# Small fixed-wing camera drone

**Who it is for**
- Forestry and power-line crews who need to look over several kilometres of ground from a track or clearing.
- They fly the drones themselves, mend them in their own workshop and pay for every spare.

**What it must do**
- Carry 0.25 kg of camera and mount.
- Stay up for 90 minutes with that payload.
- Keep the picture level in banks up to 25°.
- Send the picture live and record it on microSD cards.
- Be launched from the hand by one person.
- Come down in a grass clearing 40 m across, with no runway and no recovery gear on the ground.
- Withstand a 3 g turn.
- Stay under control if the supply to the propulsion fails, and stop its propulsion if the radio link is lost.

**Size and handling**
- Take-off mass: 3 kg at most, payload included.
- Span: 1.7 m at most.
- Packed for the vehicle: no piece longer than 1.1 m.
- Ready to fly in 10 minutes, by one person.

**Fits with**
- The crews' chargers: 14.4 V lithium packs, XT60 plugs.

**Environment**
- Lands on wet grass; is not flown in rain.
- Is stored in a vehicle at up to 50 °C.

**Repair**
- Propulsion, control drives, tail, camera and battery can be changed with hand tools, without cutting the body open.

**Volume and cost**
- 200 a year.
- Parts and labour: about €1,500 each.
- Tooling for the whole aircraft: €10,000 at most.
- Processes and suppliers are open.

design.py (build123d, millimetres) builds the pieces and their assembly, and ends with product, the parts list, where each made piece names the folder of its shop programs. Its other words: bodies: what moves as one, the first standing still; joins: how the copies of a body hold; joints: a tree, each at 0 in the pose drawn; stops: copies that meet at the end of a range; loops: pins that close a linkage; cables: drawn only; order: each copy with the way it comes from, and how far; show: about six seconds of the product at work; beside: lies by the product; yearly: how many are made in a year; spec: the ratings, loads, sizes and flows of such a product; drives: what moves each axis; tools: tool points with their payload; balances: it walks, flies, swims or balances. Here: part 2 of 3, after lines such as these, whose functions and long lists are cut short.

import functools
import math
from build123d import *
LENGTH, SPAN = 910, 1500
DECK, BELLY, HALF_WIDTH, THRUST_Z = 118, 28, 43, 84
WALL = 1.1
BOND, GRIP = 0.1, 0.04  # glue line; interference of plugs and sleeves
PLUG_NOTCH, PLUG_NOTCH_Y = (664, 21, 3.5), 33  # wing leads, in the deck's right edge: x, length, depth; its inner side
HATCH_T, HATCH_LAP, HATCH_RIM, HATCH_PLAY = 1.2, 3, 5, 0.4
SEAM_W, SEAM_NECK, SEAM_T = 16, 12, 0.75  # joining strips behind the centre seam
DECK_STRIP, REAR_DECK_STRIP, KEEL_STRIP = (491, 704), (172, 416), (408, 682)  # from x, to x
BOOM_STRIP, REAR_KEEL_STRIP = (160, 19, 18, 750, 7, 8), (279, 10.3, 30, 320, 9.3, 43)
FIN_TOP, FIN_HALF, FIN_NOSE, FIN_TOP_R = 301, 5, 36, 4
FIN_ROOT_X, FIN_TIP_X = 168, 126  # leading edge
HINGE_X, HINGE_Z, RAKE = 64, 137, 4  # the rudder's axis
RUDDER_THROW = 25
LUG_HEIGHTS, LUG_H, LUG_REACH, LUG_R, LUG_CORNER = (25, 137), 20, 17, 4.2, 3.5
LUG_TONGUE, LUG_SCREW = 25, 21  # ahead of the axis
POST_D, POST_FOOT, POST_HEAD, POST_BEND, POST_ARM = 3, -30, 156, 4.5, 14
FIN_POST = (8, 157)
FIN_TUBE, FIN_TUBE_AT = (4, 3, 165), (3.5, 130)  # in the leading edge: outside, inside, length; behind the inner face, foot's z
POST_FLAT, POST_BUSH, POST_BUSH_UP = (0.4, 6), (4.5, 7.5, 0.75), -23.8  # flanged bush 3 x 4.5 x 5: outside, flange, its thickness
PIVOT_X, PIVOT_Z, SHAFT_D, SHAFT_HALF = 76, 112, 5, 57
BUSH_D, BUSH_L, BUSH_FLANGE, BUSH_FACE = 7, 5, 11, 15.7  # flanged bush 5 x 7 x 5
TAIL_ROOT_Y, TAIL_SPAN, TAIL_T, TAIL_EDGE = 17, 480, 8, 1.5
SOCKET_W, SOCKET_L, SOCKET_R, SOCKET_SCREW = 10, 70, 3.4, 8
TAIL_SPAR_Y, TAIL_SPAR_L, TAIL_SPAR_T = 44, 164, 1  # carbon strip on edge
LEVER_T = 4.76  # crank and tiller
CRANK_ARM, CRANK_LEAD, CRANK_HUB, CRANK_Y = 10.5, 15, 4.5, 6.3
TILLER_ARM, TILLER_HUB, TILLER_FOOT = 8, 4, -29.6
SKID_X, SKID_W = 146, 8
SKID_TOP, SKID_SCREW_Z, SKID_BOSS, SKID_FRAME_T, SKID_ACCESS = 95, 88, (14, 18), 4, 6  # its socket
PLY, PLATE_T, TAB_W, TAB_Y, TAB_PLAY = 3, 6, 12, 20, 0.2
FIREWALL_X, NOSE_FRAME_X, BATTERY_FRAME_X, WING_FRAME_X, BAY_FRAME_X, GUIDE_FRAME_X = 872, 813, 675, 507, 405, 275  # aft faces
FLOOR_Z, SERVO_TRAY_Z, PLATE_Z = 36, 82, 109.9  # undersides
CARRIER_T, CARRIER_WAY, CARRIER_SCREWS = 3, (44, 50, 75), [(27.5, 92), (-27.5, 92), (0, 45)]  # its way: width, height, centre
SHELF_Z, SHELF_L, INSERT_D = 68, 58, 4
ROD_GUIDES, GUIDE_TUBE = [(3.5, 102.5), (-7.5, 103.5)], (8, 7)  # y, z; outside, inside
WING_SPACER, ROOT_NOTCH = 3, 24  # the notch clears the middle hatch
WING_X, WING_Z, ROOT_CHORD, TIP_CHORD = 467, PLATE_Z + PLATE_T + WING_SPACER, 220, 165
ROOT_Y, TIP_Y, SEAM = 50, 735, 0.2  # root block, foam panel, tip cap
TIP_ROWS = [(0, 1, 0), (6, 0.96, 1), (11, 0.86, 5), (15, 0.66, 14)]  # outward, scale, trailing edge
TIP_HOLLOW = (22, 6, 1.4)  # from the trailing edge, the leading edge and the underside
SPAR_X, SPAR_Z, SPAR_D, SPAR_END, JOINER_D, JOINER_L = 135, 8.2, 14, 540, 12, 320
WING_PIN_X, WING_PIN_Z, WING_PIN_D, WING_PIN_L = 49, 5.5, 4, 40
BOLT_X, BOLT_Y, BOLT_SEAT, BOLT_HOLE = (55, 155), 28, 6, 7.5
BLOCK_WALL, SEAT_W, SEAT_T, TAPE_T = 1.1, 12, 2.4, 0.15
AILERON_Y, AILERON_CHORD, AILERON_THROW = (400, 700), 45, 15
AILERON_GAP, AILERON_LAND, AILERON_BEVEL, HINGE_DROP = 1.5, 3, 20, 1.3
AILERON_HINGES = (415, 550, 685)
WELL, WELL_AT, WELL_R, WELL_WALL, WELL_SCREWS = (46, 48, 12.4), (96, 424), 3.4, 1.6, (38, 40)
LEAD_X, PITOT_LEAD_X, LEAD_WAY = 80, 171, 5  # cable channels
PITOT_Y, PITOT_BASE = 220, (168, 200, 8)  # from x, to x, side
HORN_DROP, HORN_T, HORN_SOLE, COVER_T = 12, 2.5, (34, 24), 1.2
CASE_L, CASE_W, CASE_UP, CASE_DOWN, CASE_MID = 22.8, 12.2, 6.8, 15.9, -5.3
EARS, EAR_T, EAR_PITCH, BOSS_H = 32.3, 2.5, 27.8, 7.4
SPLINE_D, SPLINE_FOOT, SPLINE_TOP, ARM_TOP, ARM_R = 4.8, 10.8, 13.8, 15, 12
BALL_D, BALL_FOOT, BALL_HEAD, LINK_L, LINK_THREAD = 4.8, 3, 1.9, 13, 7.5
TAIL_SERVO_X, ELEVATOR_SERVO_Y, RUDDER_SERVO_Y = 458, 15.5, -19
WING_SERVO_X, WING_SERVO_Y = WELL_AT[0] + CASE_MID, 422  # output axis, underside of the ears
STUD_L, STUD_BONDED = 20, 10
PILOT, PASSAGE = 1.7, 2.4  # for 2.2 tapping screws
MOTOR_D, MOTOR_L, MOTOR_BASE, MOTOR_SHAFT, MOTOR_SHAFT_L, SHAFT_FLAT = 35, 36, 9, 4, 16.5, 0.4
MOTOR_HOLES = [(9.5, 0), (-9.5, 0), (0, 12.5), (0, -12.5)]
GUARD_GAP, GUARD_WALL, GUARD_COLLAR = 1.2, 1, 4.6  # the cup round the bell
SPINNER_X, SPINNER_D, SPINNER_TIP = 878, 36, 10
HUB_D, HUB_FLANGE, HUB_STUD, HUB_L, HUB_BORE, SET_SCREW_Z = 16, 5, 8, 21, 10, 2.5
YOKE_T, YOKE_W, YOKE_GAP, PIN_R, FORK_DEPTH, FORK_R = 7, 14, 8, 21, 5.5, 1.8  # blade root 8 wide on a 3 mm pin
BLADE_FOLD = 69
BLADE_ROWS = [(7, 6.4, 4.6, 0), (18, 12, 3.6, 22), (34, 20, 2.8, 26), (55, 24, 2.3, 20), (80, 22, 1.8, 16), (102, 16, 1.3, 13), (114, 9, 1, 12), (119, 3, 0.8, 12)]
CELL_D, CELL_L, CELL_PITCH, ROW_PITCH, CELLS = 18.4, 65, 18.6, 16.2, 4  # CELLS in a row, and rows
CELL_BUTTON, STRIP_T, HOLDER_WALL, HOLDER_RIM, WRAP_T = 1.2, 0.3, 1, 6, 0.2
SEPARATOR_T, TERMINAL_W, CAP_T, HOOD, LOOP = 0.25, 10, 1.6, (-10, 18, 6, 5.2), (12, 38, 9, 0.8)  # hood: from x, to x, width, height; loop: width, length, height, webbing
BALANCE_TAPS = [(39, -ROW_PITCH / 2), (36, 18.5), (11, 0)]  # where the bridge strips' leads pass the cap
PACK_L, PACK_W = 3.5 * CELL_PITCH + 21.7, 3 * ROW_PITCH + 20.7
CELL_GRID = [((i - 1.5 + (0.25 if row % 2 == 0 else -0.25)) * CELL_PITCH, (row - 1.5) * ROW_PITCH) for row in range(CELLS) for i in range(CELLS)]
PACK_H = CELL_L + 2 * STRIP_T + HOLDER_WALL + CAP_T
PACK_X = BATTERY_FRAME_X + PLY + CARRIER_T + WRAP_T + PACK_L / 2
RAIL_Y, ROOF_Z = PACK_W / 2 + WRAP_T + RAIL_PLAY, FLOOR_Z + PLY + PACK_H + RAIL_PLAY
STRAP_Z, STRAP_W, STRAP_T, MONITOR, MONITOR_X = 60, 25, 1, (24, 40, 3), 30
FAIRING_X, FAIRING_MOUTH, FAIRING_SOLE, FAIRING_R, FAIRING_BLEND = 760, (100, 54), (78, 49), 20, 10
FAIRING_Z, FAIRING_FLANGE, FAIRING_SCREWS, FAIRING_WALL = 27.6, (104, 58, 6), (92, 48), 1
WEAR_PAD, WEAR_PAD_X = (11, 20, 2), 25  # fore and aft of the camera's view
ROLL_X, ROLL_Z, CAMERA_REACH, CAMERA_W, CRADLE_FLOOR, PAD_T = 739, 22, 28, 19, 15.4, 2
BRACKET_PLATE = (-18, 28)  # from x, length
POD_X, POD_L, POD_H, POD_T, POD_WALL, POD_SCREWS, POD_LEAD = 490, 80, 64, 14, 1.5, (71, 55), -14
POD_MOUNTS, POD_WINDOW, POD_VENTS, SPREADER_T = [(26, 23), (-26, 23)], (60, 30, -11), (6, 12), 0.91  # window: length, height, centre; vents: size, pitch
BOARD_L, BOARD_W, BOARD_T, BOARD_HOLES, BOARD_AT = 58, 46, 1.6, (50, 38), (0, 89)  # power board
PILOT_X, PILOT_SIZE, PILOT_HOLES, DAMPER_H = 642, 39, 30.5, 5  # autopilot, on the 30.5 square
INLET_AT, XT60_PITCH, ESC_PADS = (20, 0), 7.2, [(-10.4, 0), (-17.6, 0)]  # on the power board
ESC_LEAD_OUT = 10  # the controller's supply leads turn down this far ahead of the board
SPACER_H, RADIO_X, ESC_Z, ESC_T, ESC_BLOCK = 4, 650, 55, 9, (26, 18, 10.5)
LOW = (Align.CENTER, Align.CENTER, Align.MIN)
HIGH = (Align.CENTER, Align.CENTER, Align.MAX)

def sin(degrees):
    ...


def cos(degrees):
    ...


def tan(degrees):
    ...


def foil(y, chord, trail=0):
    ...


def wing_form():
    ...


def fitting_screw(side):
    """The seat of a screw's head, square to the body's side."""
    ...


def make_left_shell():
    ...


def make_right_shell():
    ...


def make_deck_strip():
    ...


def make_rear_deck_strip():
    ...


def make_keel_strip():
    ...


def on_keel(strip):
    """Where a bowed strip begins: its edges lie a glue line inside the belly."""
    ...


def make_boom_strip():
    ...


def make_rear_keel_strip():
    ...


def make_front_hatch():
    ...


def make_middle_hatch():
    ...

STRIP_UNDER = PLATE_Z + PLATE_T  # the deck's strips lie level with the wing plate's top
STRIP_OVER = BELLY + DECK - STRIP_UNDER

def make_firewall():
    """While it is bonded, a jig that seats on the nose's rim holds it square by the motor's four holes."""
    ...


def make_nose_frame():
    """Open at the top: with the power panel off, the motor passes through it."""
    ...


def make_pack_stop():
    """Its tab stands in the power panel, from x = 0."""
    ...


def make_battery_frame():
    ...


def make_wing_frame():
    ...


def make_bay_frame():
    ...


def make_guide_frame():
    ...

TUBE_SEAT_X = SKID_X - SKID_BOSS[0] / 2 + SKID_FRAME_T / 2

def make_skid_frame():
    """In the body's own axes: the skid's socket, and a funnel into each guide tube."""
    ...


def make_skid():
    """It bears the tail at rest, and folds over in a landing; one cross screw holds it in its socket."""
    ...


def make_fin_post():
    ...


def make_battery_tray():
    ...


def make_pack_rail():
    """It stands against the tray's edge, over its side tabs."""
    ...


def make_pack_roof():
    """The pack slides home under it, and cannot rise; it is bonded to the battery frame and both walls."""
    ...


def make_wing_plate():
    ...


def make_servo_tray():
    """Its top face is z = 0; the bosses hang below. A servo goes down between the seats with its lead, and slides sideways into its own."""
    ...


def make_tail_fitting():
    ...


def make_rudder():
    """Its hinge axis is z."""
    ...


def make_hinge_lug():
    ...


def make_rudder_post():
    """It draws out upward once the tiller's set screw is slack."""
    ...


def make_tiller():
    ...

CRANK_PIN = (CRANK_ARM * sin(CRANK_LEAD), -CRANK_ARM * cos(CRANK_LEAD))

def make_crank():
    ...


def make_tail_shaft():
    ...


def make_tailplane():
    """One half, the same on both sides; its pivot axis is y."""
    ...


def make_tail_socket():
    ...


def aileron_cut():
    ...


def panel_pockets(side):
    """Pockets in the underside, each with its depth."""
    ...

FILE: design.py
def wing_panel(side):
    with BuildPart() as part:
        add(wing_form())
        extrude(aileron_cut(), amount=30, both=True, mode=Mode.SUBTRACT)
        for pocket, depth in panel_pockets(side):
            extrude(pocket, amount=depth, mode=Mode.SUBTRACT)
        radius = SPAR_D / 2 + BOND
        with BuildSketch(Plane.XZ):
            with Locations((SPAR_X, 0)):
                SlotCenterToCenter(2 * SPAR_Z, 2 * radius, rotation=90)
        extrude(amount=-SPAR_END, mode=Mode.SUBTRACT)
        with Locations((SPAR_X, SPAR_END, SPAR_Z)):  # the groove runs out round
            Sphere(radius, rotation=(0, 0, -90), mode=Mode.SUBTRACT)
            Cylinder(radius, 2 * SPAR_Z, rotation=(0, 0, -90), align=HIGH, mode=Mode.SUBTRACT)
        if side < 0:
            mirror(about=Plane.XZ, mode=Mode.REPLACE)
    return part.part


def make_left_panel():
    return wing_panel(1)


def make_right_panel():
    return wing_panel(-1)


def aileron(side):
    front = AILERON_CHORD - AILERON_GAP / 2
    with BuildPart() as part:
        add(wing_form())
        with BuildSketch(Plane.XZ.offset(-AILERON_Y[0])):
            Polygon((-1, -1), (front, -1), (front, AILERON_LAND), (front - 15 * tan(AILERON_BEVEL), AILERON_LAND + 15), (-1, AILERON_LAND + 15), align=None)
        extrude(amount=AILERON_Y[1] - AILERON_Y[0], dir=(0, 1, 0), mode=Mode.INTERSECT)
        if side < 0:
            mirror(about=Plane.XZ, mode=Mode.REPLACE)
    return part.part


def make_left_aileron():
    return aileron(1)


def make_right_aileron():
    return aileron(-1)


def root_block(side):
    """Hollow, and open toward the other block, so that the leads cross over."""
    outline = Face(foil(SEAM, ROOT_CHORD))
    room = (Pos(0, 0, BLOCK_WALL + 0.2) * outline) & (Pos(0, 0, -BLOCK_WALL - 0.1) * outline) & (Pos(-2, 0, 0) * outline)
    across = Plane(origin=(0, 0, 0), x_dir=(1, 0, 0), z_dir=(0, -1, 0))
    with BuildPart() as hollow:
        extrude(room, amount=ROOT_Y - SEAM - BLOCK_WALL, dir=(0, 1, 0))
        with BuildSketch(across):
            with Locations((SPAR_X + 2, 4)):
                Rectangle(SPAR_D + 7, 2 * SPAR_Z + 8.6)
            Rectangle(2 * (BOLT_X[0] + 6), 40)
        extrude(amount=-ROOT_Y, mode=Mode.SUBTRACT)
        with Locations((BOLT_X[1], BOLT_Y - 6, 0)):
            Box(12, ROOT_Y, 60, align=(Align.CENTER, Align.MIN, Align.CENTER), mode=Mode.SUBTRACT)
    with BuildPart() as part:
        extrude(outline, amount=ROOT_Y - SEAM, dir=(0, 1, 0))
        add(hollow.part, mode=Mode.SUBTRACT)
        Box(2 * ROOT_NOTCH, 3 * ROOT_Y, 30, mode=Mode.SUBTRACT)
        with BuildSketch(across):
            with Locations((SPAR_X, SPAR_Z)):
                Circle(SPAR_D / 2 + BOND)
            with Locations((LEAD_X, 4), (PITOT_LEAD_X, 4.5)):
                Circle(LEAD_WAY / 2)
        extrude(amount=-ROOT_Y, mode=Mode.SUBTRACT)
        with Locations(Location((WING_PIN_X, 0, WING_PIN_Z), (90, 0, 0))):
            Cylinder(WING_PIN_D / 2 + 0.1, WING_PIN_L + 1, mode=Mode.SUBTRACT)
        with Locations(*[(x, BOLT_Y, BOLT_SEAT) for x in BOLT_X]):
            Cylinder(2.25, 30, mode=Mode.SUBTRACT)
            Cylinder(4.2, 30, align=LOW, mode=Mode.SUBTRACT)
        if side < 0:
            half = PLUG_NOTCH[1] / 2 + 0.5
            with BuildSketch():  # window for the plugs, gabled to print
                with Locations((PLUG_NOTCH[0] - WING_X, PLUG_NOTCH_Y - 1)):
                    Polygon((-half, 0), (0, -half), (half, 0), (half, 10), (-half, 10), align=None)
            extrude(amount=3, both=True, mode=Mode.SUBTRACT)
            mirror(about=Plane.XZ, mode=Mode.REPLACE)
    return part.part


def make_left_root_block():
    return root_block(1)


def make_right_root_block():
    return root_block(-1)


def make_wing_seat():
    """Foam tape between deck and wing, drawn before the bolts squeeze it."""
    with BuildPart() as part:
        with BuildSketch():
            with Locations((sum(BOLT_X) / 2, 0)):
                RectangleRounded(BOLT_X[1] - BOLT_X[0] + 20, SEAT_W, 3)
            with Locations(*[(x, 0) for x in BOLT_X]):
                Circle(BOLT_HOLE / 2, mode=Mode.SUBTRACT)
        extrude(amount=SEAT_T)
    return part.part


def wing_tip(side):
    """Hollow, and open toward the panel."""
    with BuildPart() as part:
        loft([Face(foil(side * out, TIP_CHORD * size, trail)) for out, size, trail in TIP_ROWS])
        loft([Pos(0, 0, TIP_HOLLOW[2]) * Face(foil(side * out, TIP_CHORD * size - sum(TIP_HOLLOW[:2]), trail + TIP_HOLLOW[0])) for out, size, trail in TIP_ROWS[:-1]], mode=Mode.SUBTRACT)
    return part.part


def make_left_tip():
    return wing_tip(1)


def make_right_tip():
    return wing_tip(-1)


def make_servo_frame():
    """Lines the well, and takes the cover's screws; the right wing takes it turned over."""
    with BuildSketch() as room:
        Rectangle(WELL[0] - 2 * WELL_WALL, WELL[1] - 2 * WELL_WALL)
        with GridLocations(*WELL[:2], 2, 2):
            RectangleRounded(WELL[0] - WELL_SCREWS[0] + 5.6, WELL[1] - WELL_SCREWS[1] + 5.6, 2.8, mode=Mode.SUBTRACT)
    with BuildPart() as part:
        with BuildSketch():
            RectangleRounded(*WELL[:2], WELL_R)
            add(room.sketch, mode=Mode.SUBTRACT)
            with GridLocations(*WELL_SCREWS, 2, 2):
                Circle(PILOT / 2, mode=Mode.SUBTRACT)
        extrude(amount=WELL[2] / 2, both=True)
        with Locations(*[(LEAD_X - WELL_AT[0] + 1.5, -WELL[1] / 2 + 3, way * WELL[2] / 2) for way in (1, -1)]):
            Box(3.6, 12, 8, mode=Mode.SUBTRACT)  # for the lead
    return part.part


def make_servo_cover():
    """Its inner face is z = 0. The servo's ears are screwed to its two posts; the slot serves the arm of either wing."""
    ear_y = WING_SERVO_Y - WELL_AT[1]
    with BuildPart() as part:
        with BuildSketch():
            RectangleRounded(WELL[0] + 2, WELL[1] + 2, WELL_R + 1)
            with GridLocations(*WELL_SCREWS, 2, 2):
                Circle(PASSAGE / 2, mode=Mode.SUBTRACT)
            with Locations((0, ear_y + ARM_TOP - 1.5)):
                RectangleRounded(14 - 2 * CASE_MID, 5.4, 1.5, mode=Mode.SUBTRACT)
        extrude(amount=-COVER_T)
        with Locations((0, ear_y, 0)):
            Box(EARS + 4, BOSS_H, WELL[2] - 1.4, align=(Align.CENTER, Align.MAX, Align.MIN))
            Box(CASE_L + 0.5, BOSS_H, WELL[2], align=(Align.CENTER, Align.MAX, Align.MIN), mode=Mode.SUBTRACT)
        with Locations(Location((0, ear_y, WELL[2] / 2), (90, 0, 0))), GridLocations(EAR_PITCH, 1, 2, 1):
            Cylinder(PILOT / 2, BOSS_H, align=LOW, mode=Mode.SUBTRACT)
    return part.part


def make_aileron_horn():
    """Its sole is z = 0; the eye stands over the hinge line."""
    eye = HORN_DROP + HINGE_DROP
    with BuildPart() as part:
        with BuildSketch():
            with Locations((-3, 0)):
                RectangleRounded(*HORN_SOLE, 3, align=(Align.MAX, Align.CENTER))
        extrude(amount=1.2)
        with BuildSketch(Plane.XZ):
            Polygon((-1 - HORN_SOLE[0], 1), (-3.5, 1), (2.4, eye - 2.1), (-1.8, eye + 2.6), align=None)
            with Locations((0, eye)):
                Circle(3.2)
                Circle(1.1, mode=Mode.SUBTRACT)
        extrude(amount=HORN_T / 2, both=True)
    return part.part


# ======== Propeller: z is the thrust line

def make_motor_guard():
    """In the motor's own frame. A vented cup, bonded on the base, keeps every lead off the bell."""
    inside, floor = MOTOR_D / 2 + GUARD_GAP, -MOTOR_L - GUARD_GAP
    bore, lip = MOTOR_D / 2 + BOND, GUARD_COLLAR - MOTOR_BASE
    neck, taper = GUARD_WALL - MOTOR_BASE, 1.5 * (inside - bore)
    with BuildPart() as part:
        with BuildSketch(Plane.XZ):
            Polygon((0, floor), (inside, floor), (inside, neck - taper), (bore, neck), (bore, lip), (bore + GUARD_WALL, lip), (bore + GUARD_WALL, neck + 0.5),
                    (inside + GUARD_WALL, neck + 0.5 - taper), (inside + GUARD_WALL, floor - GUARD_WALL), (0, floor - GUARD_WALL), align=None)
        revolve(axis=Axis.Z)
        with Locations((0, 0, floor)):
            for radius, count in ((7, 6), (14.5, 12)):
                with PolarLocations(radius, count):
                    Cylinder(2.4, 2 * GUARD_WALL, align=HIGH, mode=Mode.SUBTRACT)  # cooling air
        with Locations((0, -bore, neck)):
            Box(9, 6, GUARD_COLLAR, align=LOW, mode=Mode.SUBTRACT)  # the leads leave here
    return part.part


def make_hub():
    with BuildPart() as part:
        Cylinder(HUB_D / 2, HUB_FLANGE, align=LOW)
        Cylinder(HUB_STUD / 2, HUB_L, align=LOW)
        chamfer(part.edges().group_by(Axis.Z)[-1], 0.6)
        Cylinder(MOTOR_SHAFT / 2 + 0.01, HUB_BORE + 1, align=LOW, mode=Mode.SUBTRACT)
        with Locations((0, 0, HUB_L)):
            Cylinder(1.5, HUB_L - HUB_BORE, align=HIGH, mode=Mode.SUBTRACT)
        with Locations(Location((0, 0, SET_SCREW_Z), (0, 90, 0))):
            Cylinder(1.5, HUB_D + 2, mode=Mode.SUBTRACT)
    return part.part


def yoke_outline():
    with BuildSketch() as outline:
        RectangleRounded(YOKE_W, 2 * PIN_R + YOKE_T, 0.8)
        with Locations((0, PIN_R), (0, -PIN_R)):
            RectangleRounded(YOKE_GAP, 2 * FORK_DEPTH, FORK_R, mode=Mode.SUBTRACT)
    return outline.sketch


def make_yoke():
    with BuildPart() as part:
        extrude(yoke_outline(), amount=YOKE_T)
        Cylinder(HUB_STUD / 2 + 0.015, YOKE_T, align=LOW, mode=Mode.SUBTRACT)
        with Locations(*[Location((0, side * PIN_R, YOKE_T / 2), (0, 90, 0)) for side in (1, -1)]):
            Cylinder(1.55, YOKE_W, mode=Mode.SUBTRACT)
    return part.part


SPINNER_L = LENGTH - SPINNER_X
SPINNER_ARC = [(SPINNER_D / 2, 0), (13.5, 17), (SPINNER_TIP / 2, SPINNER_L)]
SPINNER_ROOM = [(16, 0), (13.5, 9), (9, 16), (9, HUB_L)]
SPINNER_SEAT, SPINNER_SLOT = HUB_L + 5, HUB_FLANGE + YOKE_T + 0.4


def make_spinner():
    with BuildPart() as part:
        with BuildSketch(Plane.XZ):
            with BuildLine():
                ThreePointArc(*SPINNER_ARC)
                Polyline(SPINNER_ARC[-1], (3, SPINNER_L), (3, SPINNER_SEAT), (1.6, SPINNER_SEAT), (1.6, HUB_L), *SPINNER_ROOM[::-1], SPINNER_ARC[0])
            make_face()
        revolve(axis=Axis.Z)
        Box(YOKE_W + 0.4, SPINNER_D + 2, SPINNER_SLOT, align=LOW, mode=Mode.SUBTRACT)
    return part.part


# ======== Battery

def pack_outline(grow=0):
    with BuildSketch() as outline:
        RectangleRounded(PACK_L + 2 * grow, PACK_W + 2 * grow, 10.35 + grow)
    return outline.sketch


def cell_room():
    """What cells, strips and balance leads take of holder and cap."""
    with BuildSketch() as room:
        with Locations(*CELL_GRID):
            Circle(CELL_D / 2 + 0.15)
        RectangleRounded(CELLS * CELL_PITCH + 0.8, 3 * ROW_PITCH + TERMINAL_W + 0.4, 2)
        with Locations(*BALANCE_TAPS):
            Circle(2.2)
    return room.sketch


def make_cell_holder():
    """It goes on once the strips are welded."""
    with BuildPart() as part:
        extrude(pack_outline(), amount=HOLDER_WALL + HOLDER_RIM)
        chamfer(part.edges().group_by(Axis.Z)[0], 0.8)
        extrude(Pos(0, 0, HOLDER_WALL) * cell_room(), amount=HOLDER_RIM, mode=Mode.SUBTRACT)
    return part.part


def make_pack_cap():
    """It lies on the strips at z = 0, with a hood over each main lead's solder joint and a bridge for the lifting loop."""
    aft, front, width, height = HOOD
    ahead = (Align.MIN, Align.CENTER, Align.MIN)
    with BuildPart() as part:
        extrude(Pos(0, 0, -HOLDER_RIM) * pack_outline(), amount=HOLDER_RIM + CAP_T)
        chamfer(part.edges().group_by(Axis.Z)[-1], 1)
        extrude(cell_room(), amount=-HOLDER_RIM, mode=Mode.SUBTRACT)
        with Locations((aft, 0, 0)), GridLocations(1, 3 * ROW_PITCH, 1, 2):
            Box(front - aft, width + 2.4, height + 1.2, align=ahead)
        with Locations((aft + 1.2, 0, 0)), GridLocations(1, 3 * ROW_PITCH, 1, 2):
            Box(front - aft - 1.2, width, height, align=ahead, mode=Mode.SUBTRACT)
        with Locations((0, 0, CAP_T)):
            Box(LOOP[0] + 5, 12, LOOP[3] + 2.8, align=LOW)
            Box(LOOP[0] + 0.6, 12, LOOP[3] + 0.6, align=LOW, mode=Mode.SUBTRACT)
        with Locations(*[(x, y, 0) for x, y in BALANCE_TAPS]):
            Cylinder(1, CAP_T, align=LOW, mode=Mode.SUBTRACT)
    return part.part


def make_bridge_strip():
    """Links two rows of cells."""
    with BuildPart() as part:
        with BuildSketch():
            RectangleRounded(CELLS * CELL_PITCH, ROW_PITCH + 8, 4)
        extrude(amount=STRIP_T)
    return part.part


def make_terminal_strip():
    """Its lead is soldered on at the middle, so that each half carries half the current."""
    with BuildPart() as part:
        with BuildSketch():
            RectangleRounded((CELLS - 1) * CELL_PITCH + 8, TERMINAL_W, 2)
        extrude(amount=STRIP_T)
    return part.part


# ======== Camera mount and side pod

@functools.cache
def fairing_form(inset=0):
    """The tub stands on z = 0, mouth down."""
    depth = FAIRING_Z - WEAR_PAD[2] - inset
    with BuildPart() as form:
        for z, (length, width) in ((0, FAIRING_MOUTH), (depth, FAIRING_SOLE)):
            with BuildSketch(Plane.XY.offset(z)):
                RectangleRounded(length - 2 * inset, width - 2 * inset, FAIRING_R - inset)
        loft(ruled=True)
        fillet(form.edges().group_by(Axis.Z)[-1], FAIRING_BLEND - inset)
    return form.part


def make_chin_fairing():
    with BuildPart() as part:
        with BuildSketch():
            RectangleRounded(*FAIRING_FLANGE)
            with GridLocations(*FAIRING_SCREWS, 2, 2):
                Circle(PASSAGE / 2, mode=Mode.SUBTRACT)
        extrude(amount=FAIRING_WALL)
        add(fairing_form())
        add(fairing_form(FAIRING_WALL), mode=Mode.SUBTRACT)
    return part.part


def make_wear_pad():
    """It takes the landing slide, and keeps the fairing's clear sole off the ground."""
    with BuildPart() as part:
        with BuildSketch():
            RectangleRounded(*WEAR_PAD[:2], 3)
        extrude(amount=WEAR_PAD[2])
        chamfer(part.edges().group_by(Axis.Z)[-1], 1.2)
    return part.part


def make_fairing_ring():
    """Leads the landing load from the fairing into belly and tray."""
    with BuildPart() as part:
        with BuildSketch():
            RectangleRounded(*FAIRING_FLANGE)
            RectangleRounded(*(size - 2 * FAIRING_WALL for size in FAIRING_MOUTH), FAIRING_R - FAIRING_WALL, mode=Mode.SUBTRACT)
            with GridLocations(*FAIRING_SCREWS, 2, 2):
                Circle(PILOT / 2, mode=Mode.SUBTRACT)
        extrude(amount=FLOOR_Z - FAIRING_Z)
        with Locations((-FAIRING_FLANGE[0] / 2, 0, FLOOR_Z - FAIRING_Z)):
            Box(10, 10, 5, align=HIGH, mode=Mode.SUBTRACT)  # camera leads
    return part.part


BRACKET_TOP = FLOOR_Z - PAD_T - ROLL_Z


def make_camera_bracket():
    """In the roll servo's own frame: its ears bear on z = 0, and y points up. The servo goes in from below, between the legs."""
    with BuildPart() as part:
        with BuildSketch():
            with Locations((CASE_MID, -CASE_W / 2)):
                Rectangle(EARS + 1, BRACKET_TOP + CASE_W / 2, align=(Align.CENTER, Align.MIN))
            with Locations((CASE_MID, 0)):
                Rectangle(CASE_L + 0.5, CASE_W + 0.5, mode=Mode.SUBTRACT)
                with GridLocations(EAR_PITCH, 1, 2, 1):
                    Circle(PILOT / 2, mode=Mode.SUBTRACT)
        extrude(amount=-BOSS_H)
        with Locations((CASE_MID, BRACKET_TOP, BRACKET_PLATE[0])):
            Box(EARS + 1, 2, BRACKET_PLATE[1], align=(Align.CENTER, Align.MAX, Align.MIN))
    return part.part


def make_camera_pad():
    with BuildPart() as part:
        with BuildSketch():
            RectangleRounded(26, 30, 3)
        extrude(amount=PAD_T)
    return part.part


def make_camera_cradle():
    """In the roll servo's own frame."""
    foot = SPLINE_FOOT + 0.6
    with BuildPart() as part:
        with Locations((0, 0, foot)):
            Box(CAMERA_W + 4.4, 9, CAMERA_REACH + 4 - foot, align=LOW)
            Cylinder((SPLINE_D - GRIP) / 2, SPLINE_TOP - foot, align=LOW, mode=Mode.SUBTRACT)
            Cylinder(1.1, 10, align=LOW, mode=Mode.SUBTRACT)
        with Locations((0, 0, CRADLE_FLOOR)):
            Box(CAMERA_W + 0.2, 10, 30, align=LOW, mode=Mode.SUBTRACT)
        with Locations(Location((0, 0, CAMERA_REACH), (0, 90, 0))):
            Cylinder(1.1, 30, mode=Mode.SUBTRACT)
    return part.part


def pod_room(inset=0):
    with BuildSketch() as room:
        Rectangle(POD_L - 2 * (POD_WALL + inset), POD_H - 2 * (POD_WALL + inset))
        with GridLocations(*POD_SCREWS, 2, 2):
            RectangleRounded(7 + 2 * inset, 7 + 2 * inset, 2 + inset, mode=Mode.SUBTRACT)
    return room.sketch


def make_side_pod():
    """Its back, on the body's side, is z = 0; y points up. Air passes through both ends, and over the heat spreader in the back's window."""
    depth, (vent, pitch) = POD_T - POD_WALL, POD_VENTS
    with BuildPart() as part:
        with BuildSketch():
            RectangleRounded(POD_L, POD_H, 3)
            with Locations((0, POD_WINDOW[2])):
                RectangleRounded(*POD_WINDOW[:2], 4, mode=Mode.SUBTRACT)
            with Locations(*POD_MOUNTS):
                Circle(1.7, mode=Mode.SUBTRACT)
        extrude(amount=depth)
        extrude(Pos(0, 0, POD_WALL) * pod_room(), amount=depth, mode=Mode.SUBTRACT)
        with Locations((0, 0, depth)):
            with GridLocations(*POD_SCREWS, 2, 2):
                Hole(PILOT / 2, 8)
            with GridLocations(POD_L, pitch, 2, 4):
                Box(4 * POD_WALL, vent, vent, align=HIGH, mode=Mode.SUBTRACT)
        with Locations((POD_LEAD, POD_H / 2, POD_WALL)):
            Box(5, 6, depth, align=LOW, mode=Mode.SUBTRACT)  # the lead comes in here
    return part.part


def make_heat_spreader():
    """Transmitter and recorder sit on it, on thermal pads; the pod's two screws bear on it."""
    with BuildPart() as part:
        with BuildSketch():
            add(pod_room(0.3))
            with Locations(*POD_MOUNTS):
                Circle(1.7, mode=Mode.SUBTRACT)
        extrude(amount=SPREADER_T)
    return part.part


def make_pod_lid():
    with BuildPart() as part:
        with BuildSketch():
            RectangleRounded(POD_L, POD_H, 3)
            with GridLocations(*POD_SCREWS, 2, 2):
                Circle(PASSAGE / 2, mode=Mode.SUBTRACT)
        extrude(amount=POD_WALL)
    return part.part


def make_power_board():
    with BuildPart() as part:
        with BuildSketch():
            Rectangle(BOARD_L, BOARD_W)
            with GridLocations(*BOARD_HOLES, 2, 2):
                Circle(1.6, mode=Mode.SUBTRACT)
            with Locations(INLET_AT), GridLocations(1, XT60_PITCH, 1, 2):
                Circle(2.25, mode=Mode.SUBTRACT)
            with Locations(*ESC_PADS):
                Circle(1.35, mode=Mode.SUBTRACT)
        extrude(amount=BOARD_T)
    return part.part


# ======== Bought units

def make_motor_base():
    """The mounting face is z = 0; the motor hangs below it."""
    with BuildPart() as part:
        Cylinder(MOTOR_D / 2, MOTOR_BASE, align=HIGH)
        Cylinder(5.5, MOTOR_L - 6, align=HIGH)  # bearing tube
        Cylinder(MOTOR_SHAFT / 2 + 0.03, MOTOR_L, align=HIGH, mode=Mode.SUBTRACT)
        with Locations(*MOTOR_HOLES):
            Cylinder(1.5, MOTOR_BASE, align=HIGH, mode=Mode.SUBTRACT)
        with PolarLocations(12, 4, 45):
            Cylinder(3.5, MOTOR_BASE, align=HIGH, mode=Mode.SUBTRACT)
    return part.part


def make_motor_windings():
    with BuildPart() as part:
        with BuildSketch(Plane.XY.offset(-MOTOR_BASE - 1)):
            Circle(14)
            Circle(5.5, mode=Mode.SUBTRACT)
            with PolarLocations(12, 12):
                Rectangle(8, 1.2, mode=Mode.SUBTRACT)
        extrude(amount=-22)
    return part.part


def make_motor_bell():
    with BuildPart() as part:
        with Locations((0, 0, -MOTOR_L)):
            Cylinder(MOTOR_D / 2, MOTOR_L - MOTOR_BASE - 0.5, align=LOW)
            with PolarLocations(10, 5):
                Cylinder(3.5, 4, align=LOW, mode=Mode.SUBTRACT)
        with Locations((0, 0, 3 - MOTOR_L)):
            Cylinder(14.3, MOTOR_L, align=LOW, mode=Mode.SUBTRACT)
            Cylinder(4, 2.9, align=LOW)
            Cylinder(MOTOR_SHAFT / 2, MOTOR_L - 3 + MOTOR_SHAFT_L, align=LOW)
        with Locations((0, 0, 0.1)):
            Cylinder(3.5, 0.6, align=LOW)  # retaining clip
        with Locations((0, MOTOR_SHAFT / 2 - SHAFT_FLAT, 5)):
            Box(MOTOR_SHAFT, 1, MOTOR_SHAFT_L, align=(Align.CENTER, Align.MIN, Align.MIN), mode=Mode.SUBTRACT)
    return part.part


def blade_section(along, chord, thickness, pitch):
    ahead, normal = Vector(0, sin(pitch), -cos(pitch)) * chord / 2, Vector(0, cos(pitch), sin(pitch)) * thickness * 2 / 3
    middle = Vector(along, 0, 0)
    return Face(Wire([Edge.make_bezier(middle + ahead, middle + ahead + normal * face, middle - ahead + normal * face, middle - ahead) for face in (1, -1)]))


def make_blade():
    """Its pin is z, and it reaches along x; the heel meets the yoke when it is open."""
    with BuildPart() as part:
        loft([blade_section(*row) for row in BLADE_ROWS])
        with BuildSketch():
            Circle(3.5)
            Rectangle(BLADE_ROWS[0][0] + 1.5, 5.6, align=(Align.MIN, Align.CENTER))
        extrude(amount=YOKE_GAP / 2 - 0.03, both=True)
        with BuildSketch():
            Polygon((0, 0), (0, 3.4), (0.05 - FORK_DEPTH, 3.4), (0.05 - FORK_DEPTH, 1), align=None)
        extrude(amount=2, both=True)
        Cylinder(1.515, YOKE_GAP, mode=Mode.SUBTRACT)
    return part.part


def make_servo_case():
    """The ears bear on z = 0, and the output's axis is z."""
    with BuildPart() as part:
        with Locations((CASE_MID, 0, -CASE_DOWN)):
            Box(CASE_L, CASE_W, CASE_UP + CASE_DOWN, align=LOW)
        with BuildSketch():
            with Locations((CASE_MID, 0)):
                RectangleRounded(EARS, CASE_W, 1)
                with GridLocations(EAR_PITCH, 1, 2, 1):
                    Circle(1.15, mode=Mode.SUBTRACT)
        extrude(amount=EAR_T)
        Cylinder(5.8, SPLINE_FOOT, align=LOW)
        with Locations((-6.6, 0, 0)):
            Cylinder(2.8, SPLINE_FOOT, align=LOW)
        with Locations((0, 0, SPLINE_FOOT)):
            Cylinder(SPLINE_D / 2 + 0.05, 5, align=HIGH, mode=Mode.SUBTRACT)
    return part.part


def spline(play=0):
    """The servo's 20-tooth spline, at its top."""
    with BuildSketch(Plane.XY.offset(SPLINE_TOP)) as teeth:
        Polygon(*[(r * cos(9 * k), r * sin(9 * k)) for k, r in enumerate([SPLINE_D / 2 + play, SPLINE_D / 2 - 0.25 + play] * 20)], align=None)
    return teeth.sketch


def make_servo_output():
    with BuildPart() as part:
        extrude(spline(), amount=SPLINE_FOOT - SPLINE_TOP)
        with Locations((0, 0, SPLINE_FOOT)):
            Cylinder(SPLINE_D / 2, 4.9, align=HIGH)
        with Locations((0, 0, SPLINE_TOP)):
            Cylinder(1, 5.5, align=HIGH, mode=Mode.SUBTRACT)
    return part.part


def make_servo_arm():
    with BuildPart() as part:
        with BuildSketch(Plane.XY.offset(ARM_TOP)):
            with Locations((ARM_R / 2, 0)):
                SlotCenterToCenter(ARM_R, 5.4)
            with Locations((ARM_R, 0)):
                Circle(1, mode=Mode.SUBTRACT)
        extrude(amount=-3)
        with Locations((0, 0, ARM_TOP)):
            Cylinder(3.6, ARM_TOP - SPLINE_FOOT - 0.5, align=HIGH)
            Cylinder(1.1, 5, align=HIGH, mode=Mode.SUBTRACT)
        extrude(spline(0.02), amount=-4, mode=Mode.SUBTRACT)
    return part.part


def make_link_socket():
    with BuildPart() as part:
        Cylinder(3.7, 2.6)
        with Locations(Location((2.8, 0, 0), (0, 90, 0))):
            Cylinder(2, LINK_L - 2.8, align=LOW)
        with Locations(Location((LINK_L, 0, 0), (0, 90, 0))):
            Cylinder(1, LINK_THREAD + 1.5, align=HIGH, mode=Mode.SUBTRACT)
        Sphere(BALL_D / 2 + 0.03, mode=Mode.SUBTRACT)
    return part.part


def make_link_ball():
    with BuildPart() as part:
        Sphere(BALL_D / 2)
        split(bisect_by=Plane.XY.offset(BALL_HEAD), keep=Keep.BOTTOM)
        Cylinder(1.6, BALL_FOOT, align=HIGH)
        Cylinder(1.05, 2 * BALL_D, mode=Mode.SUBTRACT)
    return part.part


def hinge_leaf(way, knuckles):
    with BuildPart() as part:
        with Locations((way * 8.3, 0, HINGE_DROP)):
            Box(13, 16, 0.8, align=HIGH)
        for y, width in knuckles:
            with Locations((0, y, 0)):
                Cylinder(1.25, width, rotation=(90, 0, 0))
            with Locations((way * 1.2, y, HINGE_DROP)):
                Box(2, width, 0.8, align=HIGH)
        Cylinder(0.5 if way > 0 else 0.55, 16, rotation=(90, 0, 0), mode=Mode.ADD if way > 0 else Mode.SUBTRACT)
    return part.part


def make_hinge_fixed_leaf():
    return hinge_leaf(1, [(-5.6, 4.8), (5.6, 4.8)])


def make_hinge_moving_leaf():
    return hinge_leaf(-1, [(0, 6.2)])


def make_tube(outside, inside, length):
    with BuildPart() as part:
        Cylinder(outside / 2, length, align=LOW)
        if inside:
            Cylinder(inside / 2, length, align=LOW, mode=Mode.SUBTRACT)
    return part.part


def make_flanged(outside, inside, length, flange, thickness):
    """A bush or an insert: the flange lies above z = 0."""
    with BuildPart() as part:
        Cylinder(outside / 2, length, align=HIGH)
        Cylinder(flange / 2, thickness, align=LOW)
        Cylinder(inside / 2, 3 * length, mode=Mode.SUBTRACT)
    return part.part


def make_cell():
    with BuildPart() as part:
        Cylinder(CELL_D / 2, CELL_L - CELL_BUTTON, align=LOW)
        chamfer(part.edges().filter_by(GeomType.CIRCLE), 0.4)
        Cylinder(3.3, CELL_L, align=LOW)
    return part.part


def make_separator():
    """Fish paper that winds between two rows of cells, and is bonded to both."""
    radius = math.hypot(CELL_PITCH / 2, ROW_PITCH) / 2
    crossings = [((k - CELLS) * CELL_PITCH / 2, 0) for k in range(2 * CELLS + 1)]
    with BuildPart() as part:
        with BuildSketch():
            with BuildLine():
                for k, ends in enumerate(zip(crossings, crossings[1:])):
                    RadiusArc(*ends, radius if k % 2 else -radius)
            trace(line_width=SEPARATOR_T)
        extrude(amount=CELL_L / 2 - CELL_BUTTON, both=True)
    return part.part


def make_lifting_loop():
    """Webbing, sewn to a ring round the cap's bridge; it lies flat under the hatch."""
    width, length, height, webbing = LOOP
    with BuildPart() as part:
        with BuildSketch(Plane.YZ):
            with Locations((0, height / 2)):
                SlotOverall(length, height)
                SlotOverall(length - 2 * webbing, height - 2 * webbing, mode=Mode.SUBTRACT)
        extrude(amount=width / 2, both=True)
    return part.part


def make_pack_wrap():
    with BuildPart() as part:
        extrude(pack_outline(WRAP_T), amount=PACK_H - 6)
        extrude(pack_outline(-GRIP / 2), amount=PACK_H, mode=Mode.SUBTRACT)
    return part.part


def make_battery_strap():
    """It is drawn back through its buckle on the pack's front; its ends pass the battery frame's slots and are bonded behind it."""
    with BuildPart() as part:
        for grow, mode in ((WRAP_T + STRAP_T, Mode.ADD), (WRAP_T, Mode.SUBTRACT)):
            with BuildSketch():
                add(pack_outline(grow))
                Rectangle(PACK_L / 2 + CARRIER_T + PLY + grow, PACK_W + 2 * grow, align=(Align.MAX, Align.CENTER))
            extrude(amount=STRAP_W, mode=mode)
        with Locations((-PACK_L / 2, 0, 0)):
            Box(20, CARRIER_WAY[0] + 2, STRAP_W, align=LOW, mode=Mode.SUBTRACT)
        with Locations((PACK_L / 2 + WRAP_T, -12, STRAP_W / 2)):
            Box(3, 9, STRAP_W + 5, align=(Align.MIN, Align.CENTER, Align.CENTER))
    return part.part


def make_module(length, width, height, sockets=()):
    """A cased or sleeved unit standing on z = 0, with its sockets (x, y, length, width) on top."""
    with BuildPart() as part:
        with BuildSketch():
            RectangleRounded(length, width, 2)
        extrude(amount=height)
        for x, y, along, across in sockets:
            with Locations((x, y, height)):
                Box(along, across, 3, align=LOW)
                Box(along - 1.6, across - 1.6, 3, align=LOW, mode=Mode.SUBTRACT)
    return part.part


MOTOR_SOCKET = Plane((ESC_BLOCK[0] - 22, 0, ESC_T + ESC_BLOCK[2] / 2), x_dir=(0, 1, 0), z_dir=(1, 0, 0)).location
SUPPLY_SOCKET = Plane(((ESC_PADS[0][0] + ESC_PADS[1][0]) / 2, ESC_BLOCK[1] / 2, SPACER_H + BOARD_T + ESC_LEAD_OUT), x_dir=(1, 0, 0), z_dir=(0, 1, 0)).location


def make_motor_controller():
    """The block on its face is the socket of the motor plug, at its end, and of the supply plug, on top."""
    with BuildPart() as part:
        add(make_module(44, 20, ESC_T))
        with Locations((-22, 0, ESC_T)):
            Box(*ESC_BLOCK, align=(Align.MIN, Align.CENTER, Align.MIN))
        with Locations(MOTOR_SOCKET * Pos(-0.8, 0, 0), SUPPLY_SOCKET * Pos(-0.8, 0, 0)):
            Box(12, 5.5, 7, align=HIGH, mode=Mode.SUBTRACT)
    return part.part


def make_damper():
    """A hollow silicone ball on z = 0. Its ends are pulled through shelf and board, so that only rubber joins the two."""
    with BuildPart() as part:
        Cylinder(3.5, DAMPER_H, align=LOW)
        fillet(part.edges().filter_by(GeomType.CIRCLE), 1)
        for z, way, neck in ((0, 180, CARRIER_T), (DAMPER_H, 0, BOARD_T)):
            with Locations(Location((0, 0, z), (way, 0, 0))):
                Cylinder(1.6, neck, align=LOW)
                with Locations((0, 0, neck)):
                    Cone(2.2, 1.4, 1.6, align=LOW)
        Cylinder(0.8, 4 * DAMPER_H, mode=Mode.SUBTRACT)
    return part.part


def make_autopilot():
    with BuildPart() as part:
        with BuildSketch():
            RectangleRounded(PILOT_SIZE, PILOT_SIZE, 4)
            with GridLocations(PILOT_HOLES, PILOT_HOLES, 2, 2):
                Circle(1.6, mode=Mode.SUBTRACT)
        extrude(amount=BOARD_T)
        Box(20, 20, 6, align=LOW)  # processor and sensors, under their shield
        with PolarLocations(16, 4):
            Box(6, 21, 7, align=LOW)
        with Locations((0, 0, 3)), PolarLocations(16, 4):
            Box(4, 19, 4, align=LOW, mode=Mode.SUBTRACT)  # four rows of sockets
    return part.part


CARD_SLOTS = [(-8, 10), (8, 10)]


def make_recorder():
    with BuildPart() as part:
        Box(34, 36, 4, align=LOW)
        with Locations(*[(x, y + 1.5, 2) for x, y in CARD_SLOTS]):
            Box(11.1, 13, 1.05, align=LOW, mode=Mode.SUBTRACT)
    return part.part


def make_block(length, width, height):
    with BuildPart() as part:
        Box(length, width, height, align=LOW)
    return part.part


def make_xt60(upper):
    """XT60 pair, 16 x 8: the plug's tongue enters the socket's shroud. The motor's three-pole plug is of the same size."""
    with BuildPart() as part:
        Box(16, 8, 8 if upper else 16, align=LOW)
        chamfer(part.edges().filter_by(Axis.Z).group_by(Axis.X)[-1], 2.4)
        with Locations((-0.8, 0, 0 if upper else 16)):
            Box(12, 5.5 + GRIP * upper, 7, align=HIGH, mode=Mode.ADD if upper else Mode.SUBTRACT)
    return part.part


WING_PLUGS = (-6, 0, 6)


def make_wing_socket():
    with BuildPart() as part:
        Box(20, 6.4, 11, align=HIGH)
        with Locations(*[(x - 1, 0, 0) for x in WING_PLUGS]):
            Box(4.6, 4, 6, align=HIGH, mode=Mode.SUBTRACT)
    return part.part


def make_camera():
    """Its pivot screws lie on x; it looks along -y."""
    with BuildPart() as part:
        with Locations((0, 2.5, 0)):
            Box(CAMERA_W + 0.2, 12, CAMERA_W)
        with Locations(Rot(90, 0, 0)):
            Cylinder(6, 12, align=LOW)
        with Locations(Location((0, -12, 0), (90, 0, 0))):
            Cylinder(4.5, 0.8, align=HIGH, mode=Mode.SUBTRACT)
        with Locations(*[Location((side * (CAMERA_W / 2 + 0.1), 0, 0), (0, 90, 0)) for side in (1, -1)]):
            Cylinder(1, 8, mode=Mode.SUBTRACT)
    return part.part

def make_airspeed_probe():
    aft, front, side = PITOT_BASE
    with BuildPart() as part:
        Box(front - aft, side, side, align=(Align.MIN, Align.CENTER, Align.MIN))
        with Locations(Location((0, 0, side / 2), (0, 90, 0))):
            Cylinder(2, 90, align=LOW)
        with Locations(Location((90, 0, side / 2), (0, 90, 0))):
            Cylinder(0.6, 20, align=HIGH, mode=Mode.SUBTRACT)
    return part.part


# ======== Screws and nuts

def make_cap_screw(d, length):
    head, key = {2: (3.8, 1.5), 3: (5.5, 2.5)}[d]
    with BuildPart() as part:
        Cylinder(d / 2, length, align=HIGH)
        Cylinder(head / 2, d, align=LOW)
        with BuildSketch(Plane.XY.offset(d)):
            RegularPolygon(key / 2, 6, major_radius=False)
        extrude(amount=-0.55 * d, mode=Mode.SUBTRACT)
    return part.part


def make_button_screw(d, length):
    with BuildPart() as part:
        with BuildSketch(Plane.XZ):
            with BuildLine():
                Polyline((0.4 * d, 0.55 * d), (0, 0.55 * d), (0, -length), (d / 2, -length), (d / 2, 0), (0.95 * d, 0), (0.95 * d, 0.08 * d))
                RadiusArc((0.4 * d, 0.55 * d), (0.95 * d, 0.08 * d), d)
            make_face()
        revolve(axis=Axis.Z)
        with BuildSketch(Plane.XY.offset(0.55 * d)):
            RegularPolygon({3: 2, 4: 2.5}[d] / 2, 6, major_radius=False)
        extrude(amount=-0.35 * d, mode=Mode.SUBTRACT)
    return part.part


def make_countersunk_screw(d, length):
    with BuildPart() as part:
        Cylinder(d / 2, length, align=HIGH)
        Cone(d / 2, 1.12 * d, 0.62 * d, align=HIGH)
        with BuildSketch():
            RegularPolygon(d / 3, 6, major_radius=False)
        extrude(amount=-0.4 * d, mode=Mode.SUBTRACT)
    return part.part


def make_pan_screw(d, length, head, height):
    with BuildPart() as part:
        Cylinder(head / 2, height, align=LOW)
        fillet(part.edges().group_by(Axis.Z)[-1], 0.4 * height)
        Cylinder(d / 2, length, align=HIGH)
        with Locations((0, 0, height)):
            Box(d, 0.5, height / 2, align=HIGH, mode=Mode.SUBTRACT)
            Box(0.5, d, height / 2, align=HIGH, mode=Mode.SUBTRACT)
    return part.part


def make_set_screw(d, length):
    with BuildPart() as part:
        Cylinder(d / 2, length, align=HIGH)
        with BuildSketch():
            RegularPolygon(d / 4, 6, major_radius=False)
        extrude(amount=-d / 2, mode=Mode.SUBTRACT)
    return part.part


def make_threaded_rod(d, length):
    with BuildPart() as part:
        Cylinder(d / 2, length, align=HIGH)
    return part.part


def make_nut(d, flats, height, collar=0):
    with BuildPart() as part:
        with BuildSketch():
            RegularPolygon(flats / 2, 6, major_radius=False)
        extrude(amount=height)
        if collar:
            Cylinder(flats / 2 - 0.2, height + collar, align=LOW)
        Cylinder(d / 2, height + collar, align=LOW, mode=Mode.SUBTRACT)
    return part.part


# ======== Where things stand

def placed(origin, x=(1, 0, 0), z=(0, 0, 1)):
    z = Vector(z).normalized()
    return Plane(origin, Vector(x) - z * Vector(x).dot(z), z).location


def across(x, y=0, z=0):
    return placed((x, y, z), (0, 1, 0), (1, 0, 0))


def spot(place, x=0, y=0, z=0):
    return [round(v, 4) for v in (place * Pos(x, y, z)).position]


def way(place, x=0, y=0, z=1):
    return [round(a - b, 6) for a, b in zip((place * Pos(x, y, z)).position, place.position)]


def grid(across_x, across_y):
    return [(i * across_x / 2, j * across_y / 2) for i in (1, -1) for j in (1, -1)]


def link_ends(near, far):
    """The sockets of a rod between two balls: each points at the other ball."""
    ends = []
    for ball, other in ((near, far), (far, near)):
        along, axis = (other.position - ball.position).normalized(), Vector(way(ball))
        ends.append(Plane(ball.position, along, axis - along * axis.dot(along)).location)
    return ends


def reach(balls):
    return (balls[0].position - balls[1].position).length


SIDES = (1, -1)  # left, right
OVER = Rot(180, 0, 0)
WING, MOTOR, ROLL = Pos(WING_X, 0, WING_Z), across(FIREWALL_X, 0, THRUST_Z), across(ROLL_X, 0, ROLL_Z)
PROP = placed((SPINNER_X, 0, THRUST_Z), (0, 0, 1), (1, 0, 0))
PINS = [PROP * Rot(0, 0, turn) * placed((0, PIN_R, HUB_FLANGE + YOKE_T / 2), (0, 1, 0), (1, 0, 0)) for turn in (180, 0)]
HINGE = Location((HINGE_X, 0, HINGE_Z), (0, -RAKE, 0))
RUDDER = HINGE * Rot(0, 0, RUDDER_THROW)
TILLER = RUDDER * Pos(0, 0, TILLER_FOOT)
PIVOT = Pos(PIVOT_X, 0, PIVOT_Z)
CRANK = PIVOT * placed((0, CRANK_Y + LEVER_T, 0), z=(0, -1, 0))
TAIL_HALVES = [PIVOT * Pos(0, TAIL_ROOT_Y, 0), PIVOT * OVER * Pos(0, TAIL_ROOT_Y, 0)]
WELLS = [WING * Pos(WELL_AT[0], s * WELL_AT[1], WELL[2] / 2) for s in SIDES]
SKID_SCREW = placed((SKID_X, SKID_BOSS[1] / 2 - 2, SKID_SCREW_Z), z=(0, 1, 0))
FIN_SWEEP = (FIN_TIP_X - FIN_ROOT_X, 0, FIN_TOP - DECK)
FIN_TUBE_FOOT = (FIN_ROOT_X + FIN_SWEEP[0] / FIN_SWEEP[2] * (FIN_TUBE_AT[1] - DECK) - WALL - FIN_TUBE_AT[0], 0, FIN_TUBE_AT[1])
# Servos 1 to 5: left aileron, right aileron, tailplane, rudder, camera
SERVOS = [*(WING * placed((WING_SERVO_X, s * WING_SERVO_Y, WELL[2] / 2), (-1, 0, 0), (0, s, 0)) for s in SIDES),
          *(Pos(TAIL_SERVO_X, y, SERVO_TRAY_Z + PLY) for y in (ELEVATOR_SERVO_Y, RUDDER_SERVO_Y)), ROLL]
ARMS = [servo * Rot(0, 0, turn) for servo, turn in zip(SERVOS, (-90, 90, -90, math.degrees(math.acos(TILLER_ARM * sin(RUDDER_THROW) / ARM_R))))]
HORN_Y = WING_SERVO_Y + ARM_TOP - HORN_T / 2
HORN_EYES = [WING * placed((AILERON_CHORD, s * HORN_Y, -HORN_DROP - HINGE_DROP), z=(0, s, 0)) for s in SIDES]
# Balls 1 to 4 are on the servo arms, 5 to 8 on the horns, the crank and the tiller
BALLS = [*(arm * Pos(ARM_R, 0, ARM_TOP + BALL_FOOT) for arm in ARMS), *(eye * Pos(0, 0, HORN_T / 2 + BALL_FOOT) for eye in HORN_EYES),
         CRANK * Pos(*CRANK_PIN, LEVER_T + BALL_FOOT), TILLER * Pos(0, -TILLER_ARM, -BALL_FOOT) * OVER]
RODS = list(zip(BALLS[:4], BALLS[4:]))
LINKS = [link_ends(*rod)[end] for end in (0, 1) for rod in RODS]
ALONG, BACK = Rot(0, 90, 0), Rot(0, -90, 0)
TUBE_START = LINK_L - LINK_THREAD + STUD_L - STUD_BONDED
AILERON_ROD_L = 35
LEAVES = [WING * Pos(AILERON_CHORD, s * y, -HINGE_DROP) for s in SIDES for y in AILERON_HINGES]
BOLTS = [(WING_X + x, s * BOLT_Y) for x in BOLT_X for s in SIDES]
PACK = Pos(PACK_X, 0, FLOOR_Z + PLY)
STRIP_TOP = HOLDER_WALL + STRIP_T + CELL_L
CELL_MIDDLE, CAP = PACK * Pos(0, 0, STRIP_TOP - CELL_L / 2), PACK * Pos(0, 0, STRIP_TOP + STRIP_T)
CELL_PLACES = [CELL_MIDDLE * Pos(x, y) * Rot(180 * (k // CELLS % 2), 0, 0) * Pos(0, 0, -CELL_L / 2) for k, (x, y) in enumerate(CELL_GRID)]
POD = placed((POD_X, -HALF_WIDTH - BOND, POD_H / 2), z=(0, -1, 0))
SPREADER_FACE = POD * Pos(0, 0, POD_WALL + SPREADER_T)
RECORDER = SPREADER_FACE * Pos(14, -3)
DOUBLER_FACE = WALL + BOND + PLY - HALF_WIDTH
FAIRING = Pos(FAIRING_X, 0, FAIRING_Z)
BOARD = across(NOSE_FRAME_X + SPACER_H, *BOARD_AT)
AUTOPILOT = Pos(PILOT_X, 0, SHELF_Z + CARRIER_T + DAMPER_H)
XT60 = BOARD * Pos(*INLET_AT) * Rot(0, 0, 90) * OVER
ESC = across(NOSE_FRAME_X, 0, ESC_Z)
MOTOR_PLUG = ESC * MOTOR_SOCKET
WING_SOCKET = Pos(BATTERY_FRAME_X - 10, -36.6, 114.5)

if __name__ == "__main__":
    blade, cell, ball, socket, lug = make_blade(), make_cell(), make_link_ball(), make_link_socket(), make_hinge_lug()
    case, output, arm, frame, cover, horn = make_servo_case(), make_servo_output(), make_servo_arm(), make_servo_frame(), make_servo_cover(), make_aileron_horn()
    tailplane, tail_socket, separator, bridge, terminal = make_tailplane(), make_tail_socket(), make_separator(), make_bridge_strip(), make_terminal_strip()
    fixed_leaf, moving_leaf = make_hinge_fixed_leaf(), make_hinge_moving_leaf()
    tapping, small_screw, link_screw = make_pan_screw(2.2, 6.5, 4.2, 1.8), make_pan_screw(2, 5, 4, 1.6), make_cap_screw(2, 8)
    board_screw, nut, ring = make_button_screw(3, 16), make_nut(3, 5.5, 2.4, 1.6), make_tube(17.5, 10, 0.3)
    long_tapping, insert = make_pan_screw(2.2, 9.5, 4.2, 1.8), make_flanged(INSERT_D, 3, PLY, 7, 1)
    rail, stop, damper, wear_pad, short_screw = make_pack_rail(), make_pack_stop(), make_damper(), make_wear_pad(), make_button_screw(3, 8)
    assembly = Compound(children=[
        Location() * make_left_shell(),  # Left shell-1
        Location() * make_right_shell(),  # Right shell-1
        Pos(DECK_STRIP[0], 0, STRIP_UNDER) * make_deck_strip(),  # Deck strip-1
        Pos(REAR_DECK_STRIP[0], 0, STRIP_UNDER) * make_rear_deck_strip(),  # Rear deck strip-1
        Pos(KEEL_STRIP[0], 0, STRIP_OVER - SEAM_T) * make_keel_strip(),  # Keel strip-1
        on_keel(REAR_KEEL_STRIP) * make_rear_keel_strip(),  # Rear keel strip-1
        on_keel(BOOM_STRIP) * make_boom_strip(),  # Boom strip-1
        placed(FIN_TUBE_FOOT, z=FIN_SWEEP) * make_tube(*FIN_TUBE),  # Fin tube-1
        Pos(790, 370, HATCH_T + HATCH_RIM) * Rot(0, 0, 15) * OVER * make_front_hatch(),  # Front hatch-1
        Pos(666, 288, HATCH_T + HATCH_RIM) * Rot(0, 0, 35) * OVER * make_middle_hatch(),  # Middle hatch-1
        MOTOR * make_firewall(),  # Firewall-1
        across(NOSE_FRAME_X) * make_nose_frame(),  # Nose frame-1
        across(BATTERY_FRAME_X) * make_battery_frame(),  # Battery frame-1
        across(WING_FRAME_X) * make_wing_frame(),  # Wing frame-1
        across(BAY_FRAME_X) * make_bay_frame(),  # Bay frame-1
        across(GUIDE_FRAME_X) * make_guide_frame(),  # Guide frame-1
        Location() * make_skid_frame(),  # Skid frame-1
        *[across(TUBE_SEAT_X, y, z) * make_tube(*GUIDE_TUBE, GUIDE_FRAME_X + PLY - TUBE_SEAT_X) for y, z in ROD_GUIDES],  # Guide tube
        placed((SKID_X, SKID_W / 2, 0), z=(0, -1, 0)) * make_skid(),  # Skid-1
        SKID_SCREW * make_pan_screw(2.9, 16, 5.5, 2.4),  # Skid screw-1
        HINGE * across(LUG_TONGUE + 0.5, 0, FIN_POST[0]) * make_fin_post(),  # Fin post-1
        Pos(BATTERY_FRAME_X + PLY, 0, FLOOR_Z) * make_battery_tray(),  # Battery tray-1
        *[placed((BATTERY_FRAME_X + PLY, y, FLOOR_Z), z=(0, -1, 0)) * rail for y in (RAIL_Y + PLY, -RAIL_Y)],  # Pack rail
        Pos(BATTERY_FRAME_X + PLY, 0, ROOF_Z) * make_pack_roof(),  # Pack roof-1
        Pos(WING_FRAME_X + PLY, 0, PLATE_Z) * make_wing_plate(),  # Wing plate-1
        Pos(BAY_FRAME_X + PLY, 0, SERVO_TRAY_Z + PLY) * make_servo_tray(),  # Servo tray-1
        *[Pos(x, y, PLATE_Z) * OVER * make_flanged(5.6, 4, PLATE_T, 12, 1) for x, y in BOLTS],  # Wing insert
        *[WING * Pos(0, s * BOLT_Y, -SEAT_T) * make_wing_seat() for s in SIDES],  # Wing seat
        *[Pos(x, y, PLATE_Z + PLATE_T) * make_tube(7, 4.2, WING_SPACER) for x, y in BOLTS],  # Wing spacer
        *[Pos(x, y, WING_Z + BOLT_SEAT) * make_button_screw(4, 16) for x, y in BOLTS],  # Wing bolt

        MOTOR * make_motor_base(),  # Motor base-1
        MOTOR * make_motor_windings(),  # Motor windings-1
        MOTOR * make_motor_bell(),  # Motor bell-1
        MOTOR * make_motor_guard(),  # Motor guard-1
        *[MOTOR * Pos(x, y, PLY) * short_screw for x, y in MOTOR_HOLES],  # Motor screw
        PROP * make_hub(),  # Hub-1
        *[PROP * Pos(0, 0, SET_SCREW_Z) * turn * Pos(0, 0, HUB_D / 2 - flat) * make_set_screw(3, 6) for turn, flat in ((ALONG, SHAFT_FLAT), (BACK, 0))],  # Hub set screw
        PROP * Pos(0, 0, HUB_FLANGE) * make_yoke(),  # Yoke-1
        PROP * Pos(0, 0, HUB_FLANGE + YOKE_T) * make_nut(HUB_STUD, 13, 6.8),  # Yoke nut-1
        *[pin * Rot(0, 0, -BLADE_FOLD) * blade for pin in PINS],  # Blade
        *[pin * Pos(0, 0, YOKE_W / 2) * make_cap_screw(3, 20) for pin in PINS],  # Blade pin
        *[pin * OVER * Pos(0, 0, YOKE_W / 2) * nut for pin in PINS],  # Blade nut
        PROP * make_spinner(),  # Spinner-1
        PROP * Pos(0, 0, SPINNER_SEAT) * make_cap_screw(3, 12),  # Spinner screw-1

        Location() * make_tail_fitting(),  # Tail fitting-1
        *[fitting_screw(s) * tapping for s in SIDES],  # Fitting screw
        HINGE * Pos(0, 0, POST_BUSH_UP) * OVER * make_flanged(POST_BUSH[0], POST_D + 0.06, BUSH_L - POST_BUSH[2], *POST_BUSH[1:]),  # Post bush-1
        *[PIVOT * placed((0, s * BUSH_FACE, 0), z=(0, s, 0)) * make_flanged(BUSH_D, SHAFT_D + 0.06, BUSH_L - 1, BUSH_FLANGE, 1) for s in SIDES],  # Tail bush
        PIVOT * make_tail_shaft(),  # Tail shaft-1
        CRANK * make_crank(),  # Crank-1
        CRANK * Pos(-CRANK_HUB, 0, LEVER_T / 2) * BACK * link_screw,  # Crank screw-1
        *[half * tailplane for half in TAIL_HALVES],  # Tailplane
        *[half * tail_socket for half in TAIL_HALVES],  # Tail socket
        *[half * Pos(0, TAIL_SPAR_Y + TAIL_SPAR_L / 2, -TAIL_T / 2) * make_block(TAIL_SPAR_T, TAIL_SPAR_L, TAIL_T) for half in TAIL_HALVES],  # Tail spar
        *[PIVOT * Pos(0, s * (TAIL_ROOT_Y + SOCKET_SCREW), TAIL_T / 2) * make_pan_screw(2, 8, 4, 1.6) for s in SIDES],  # Tailplane screw
        RUDDER * make_rudder(),  # Rudder-1
        RUDDER * Pos(0, 0, POST_FOOT) * make_rudder_post(),  # Rudder post-1
        *[HINGE * Pos(0, 0, up) * lug for up in LUG_HEIGHTS],  # Hinge lug
        *[HINGE * placed((LUG_SCREW, FIN_HALF, up), z=(0, 1, 0)) * tapping for up in LUG_HEIGHTS],  # Lug screw
        TILLER * make_tiller(),  # Tiller-1
        HINGE * Pos(POST_FLAT[0] - POST_D / 2 - 3, 0, TILLER_FOOT + LEVER_T / 2) * BACK * make_set_screw(2.5, 3),  # Tiller set screw-1

        WING * make_left_panel(),  # Left panel-1
        WING * make_right_panel(),  # Right panel-1
        WING * make_left_root_block(),  # Left root block-1
        WING * make_right_root_block(),  # Right root block-1
        WING * Pos(0, TIP_Y, 0) * make_left_tip(),  # Left tip-1
        WING * Pos(0, -TIP_Y, 0) * make_right_tip(),  # Right tip-1
        WING * make_left_aileron(),  # Left aileron-1
        WING * make_right_aileron(),  # Right aileron-1
        *[WING * placed((SPAR_X, s, SPAR_Z), z=(0, s, 0)) * make_tube(SPAR_D, JOINER_D + 0.1, SPAR_END - 1) for s in SIDES],  # Spar
        WING * placed((SPAR_X, -JOINER_L / 2, SPAR_Z), z=(0, 1, 0)) * make_tube(JOINER_D, JOINER_D - 2, JOINER_L),  # Joiner-1
        WING * placed((WING_PIN_X, -WING_PIN_L / 2, WING_PIN_Z), z=(0, 1, 0)) * make_tube(WING_PIN_D, 0, WING_PIN_L),  # Incidence pin-1
        *[leaf * fixed_leaf for leaf in LEAVES],  # Hinge fixed leaf
        *[leaf * moving_leaf for leaf in LEAVES],  # Hinge moving leaf
        *[WING * Pos(AILERON_CHORD, s * HORN_Y, 0) * OVER * horn for s in SIDES],  # Aileron horn
        *[well * turn * frame for well, turn in zip(WELLS, (Location(), OVER))],  # Servo frame
        *[well * Pos(0, 0, -WELL[2] / 2) * Rot(0, 0, turn) * cover for well, turn in zip(WELLS, (0, 180))],  # Servo cover
        *[well * Pos(x, y, -WELL[2] / 2 - COVER_T) * OVER * tapping for well in WELLS for x, y in grid(*WELL_SCREWS)],  # Cover screw
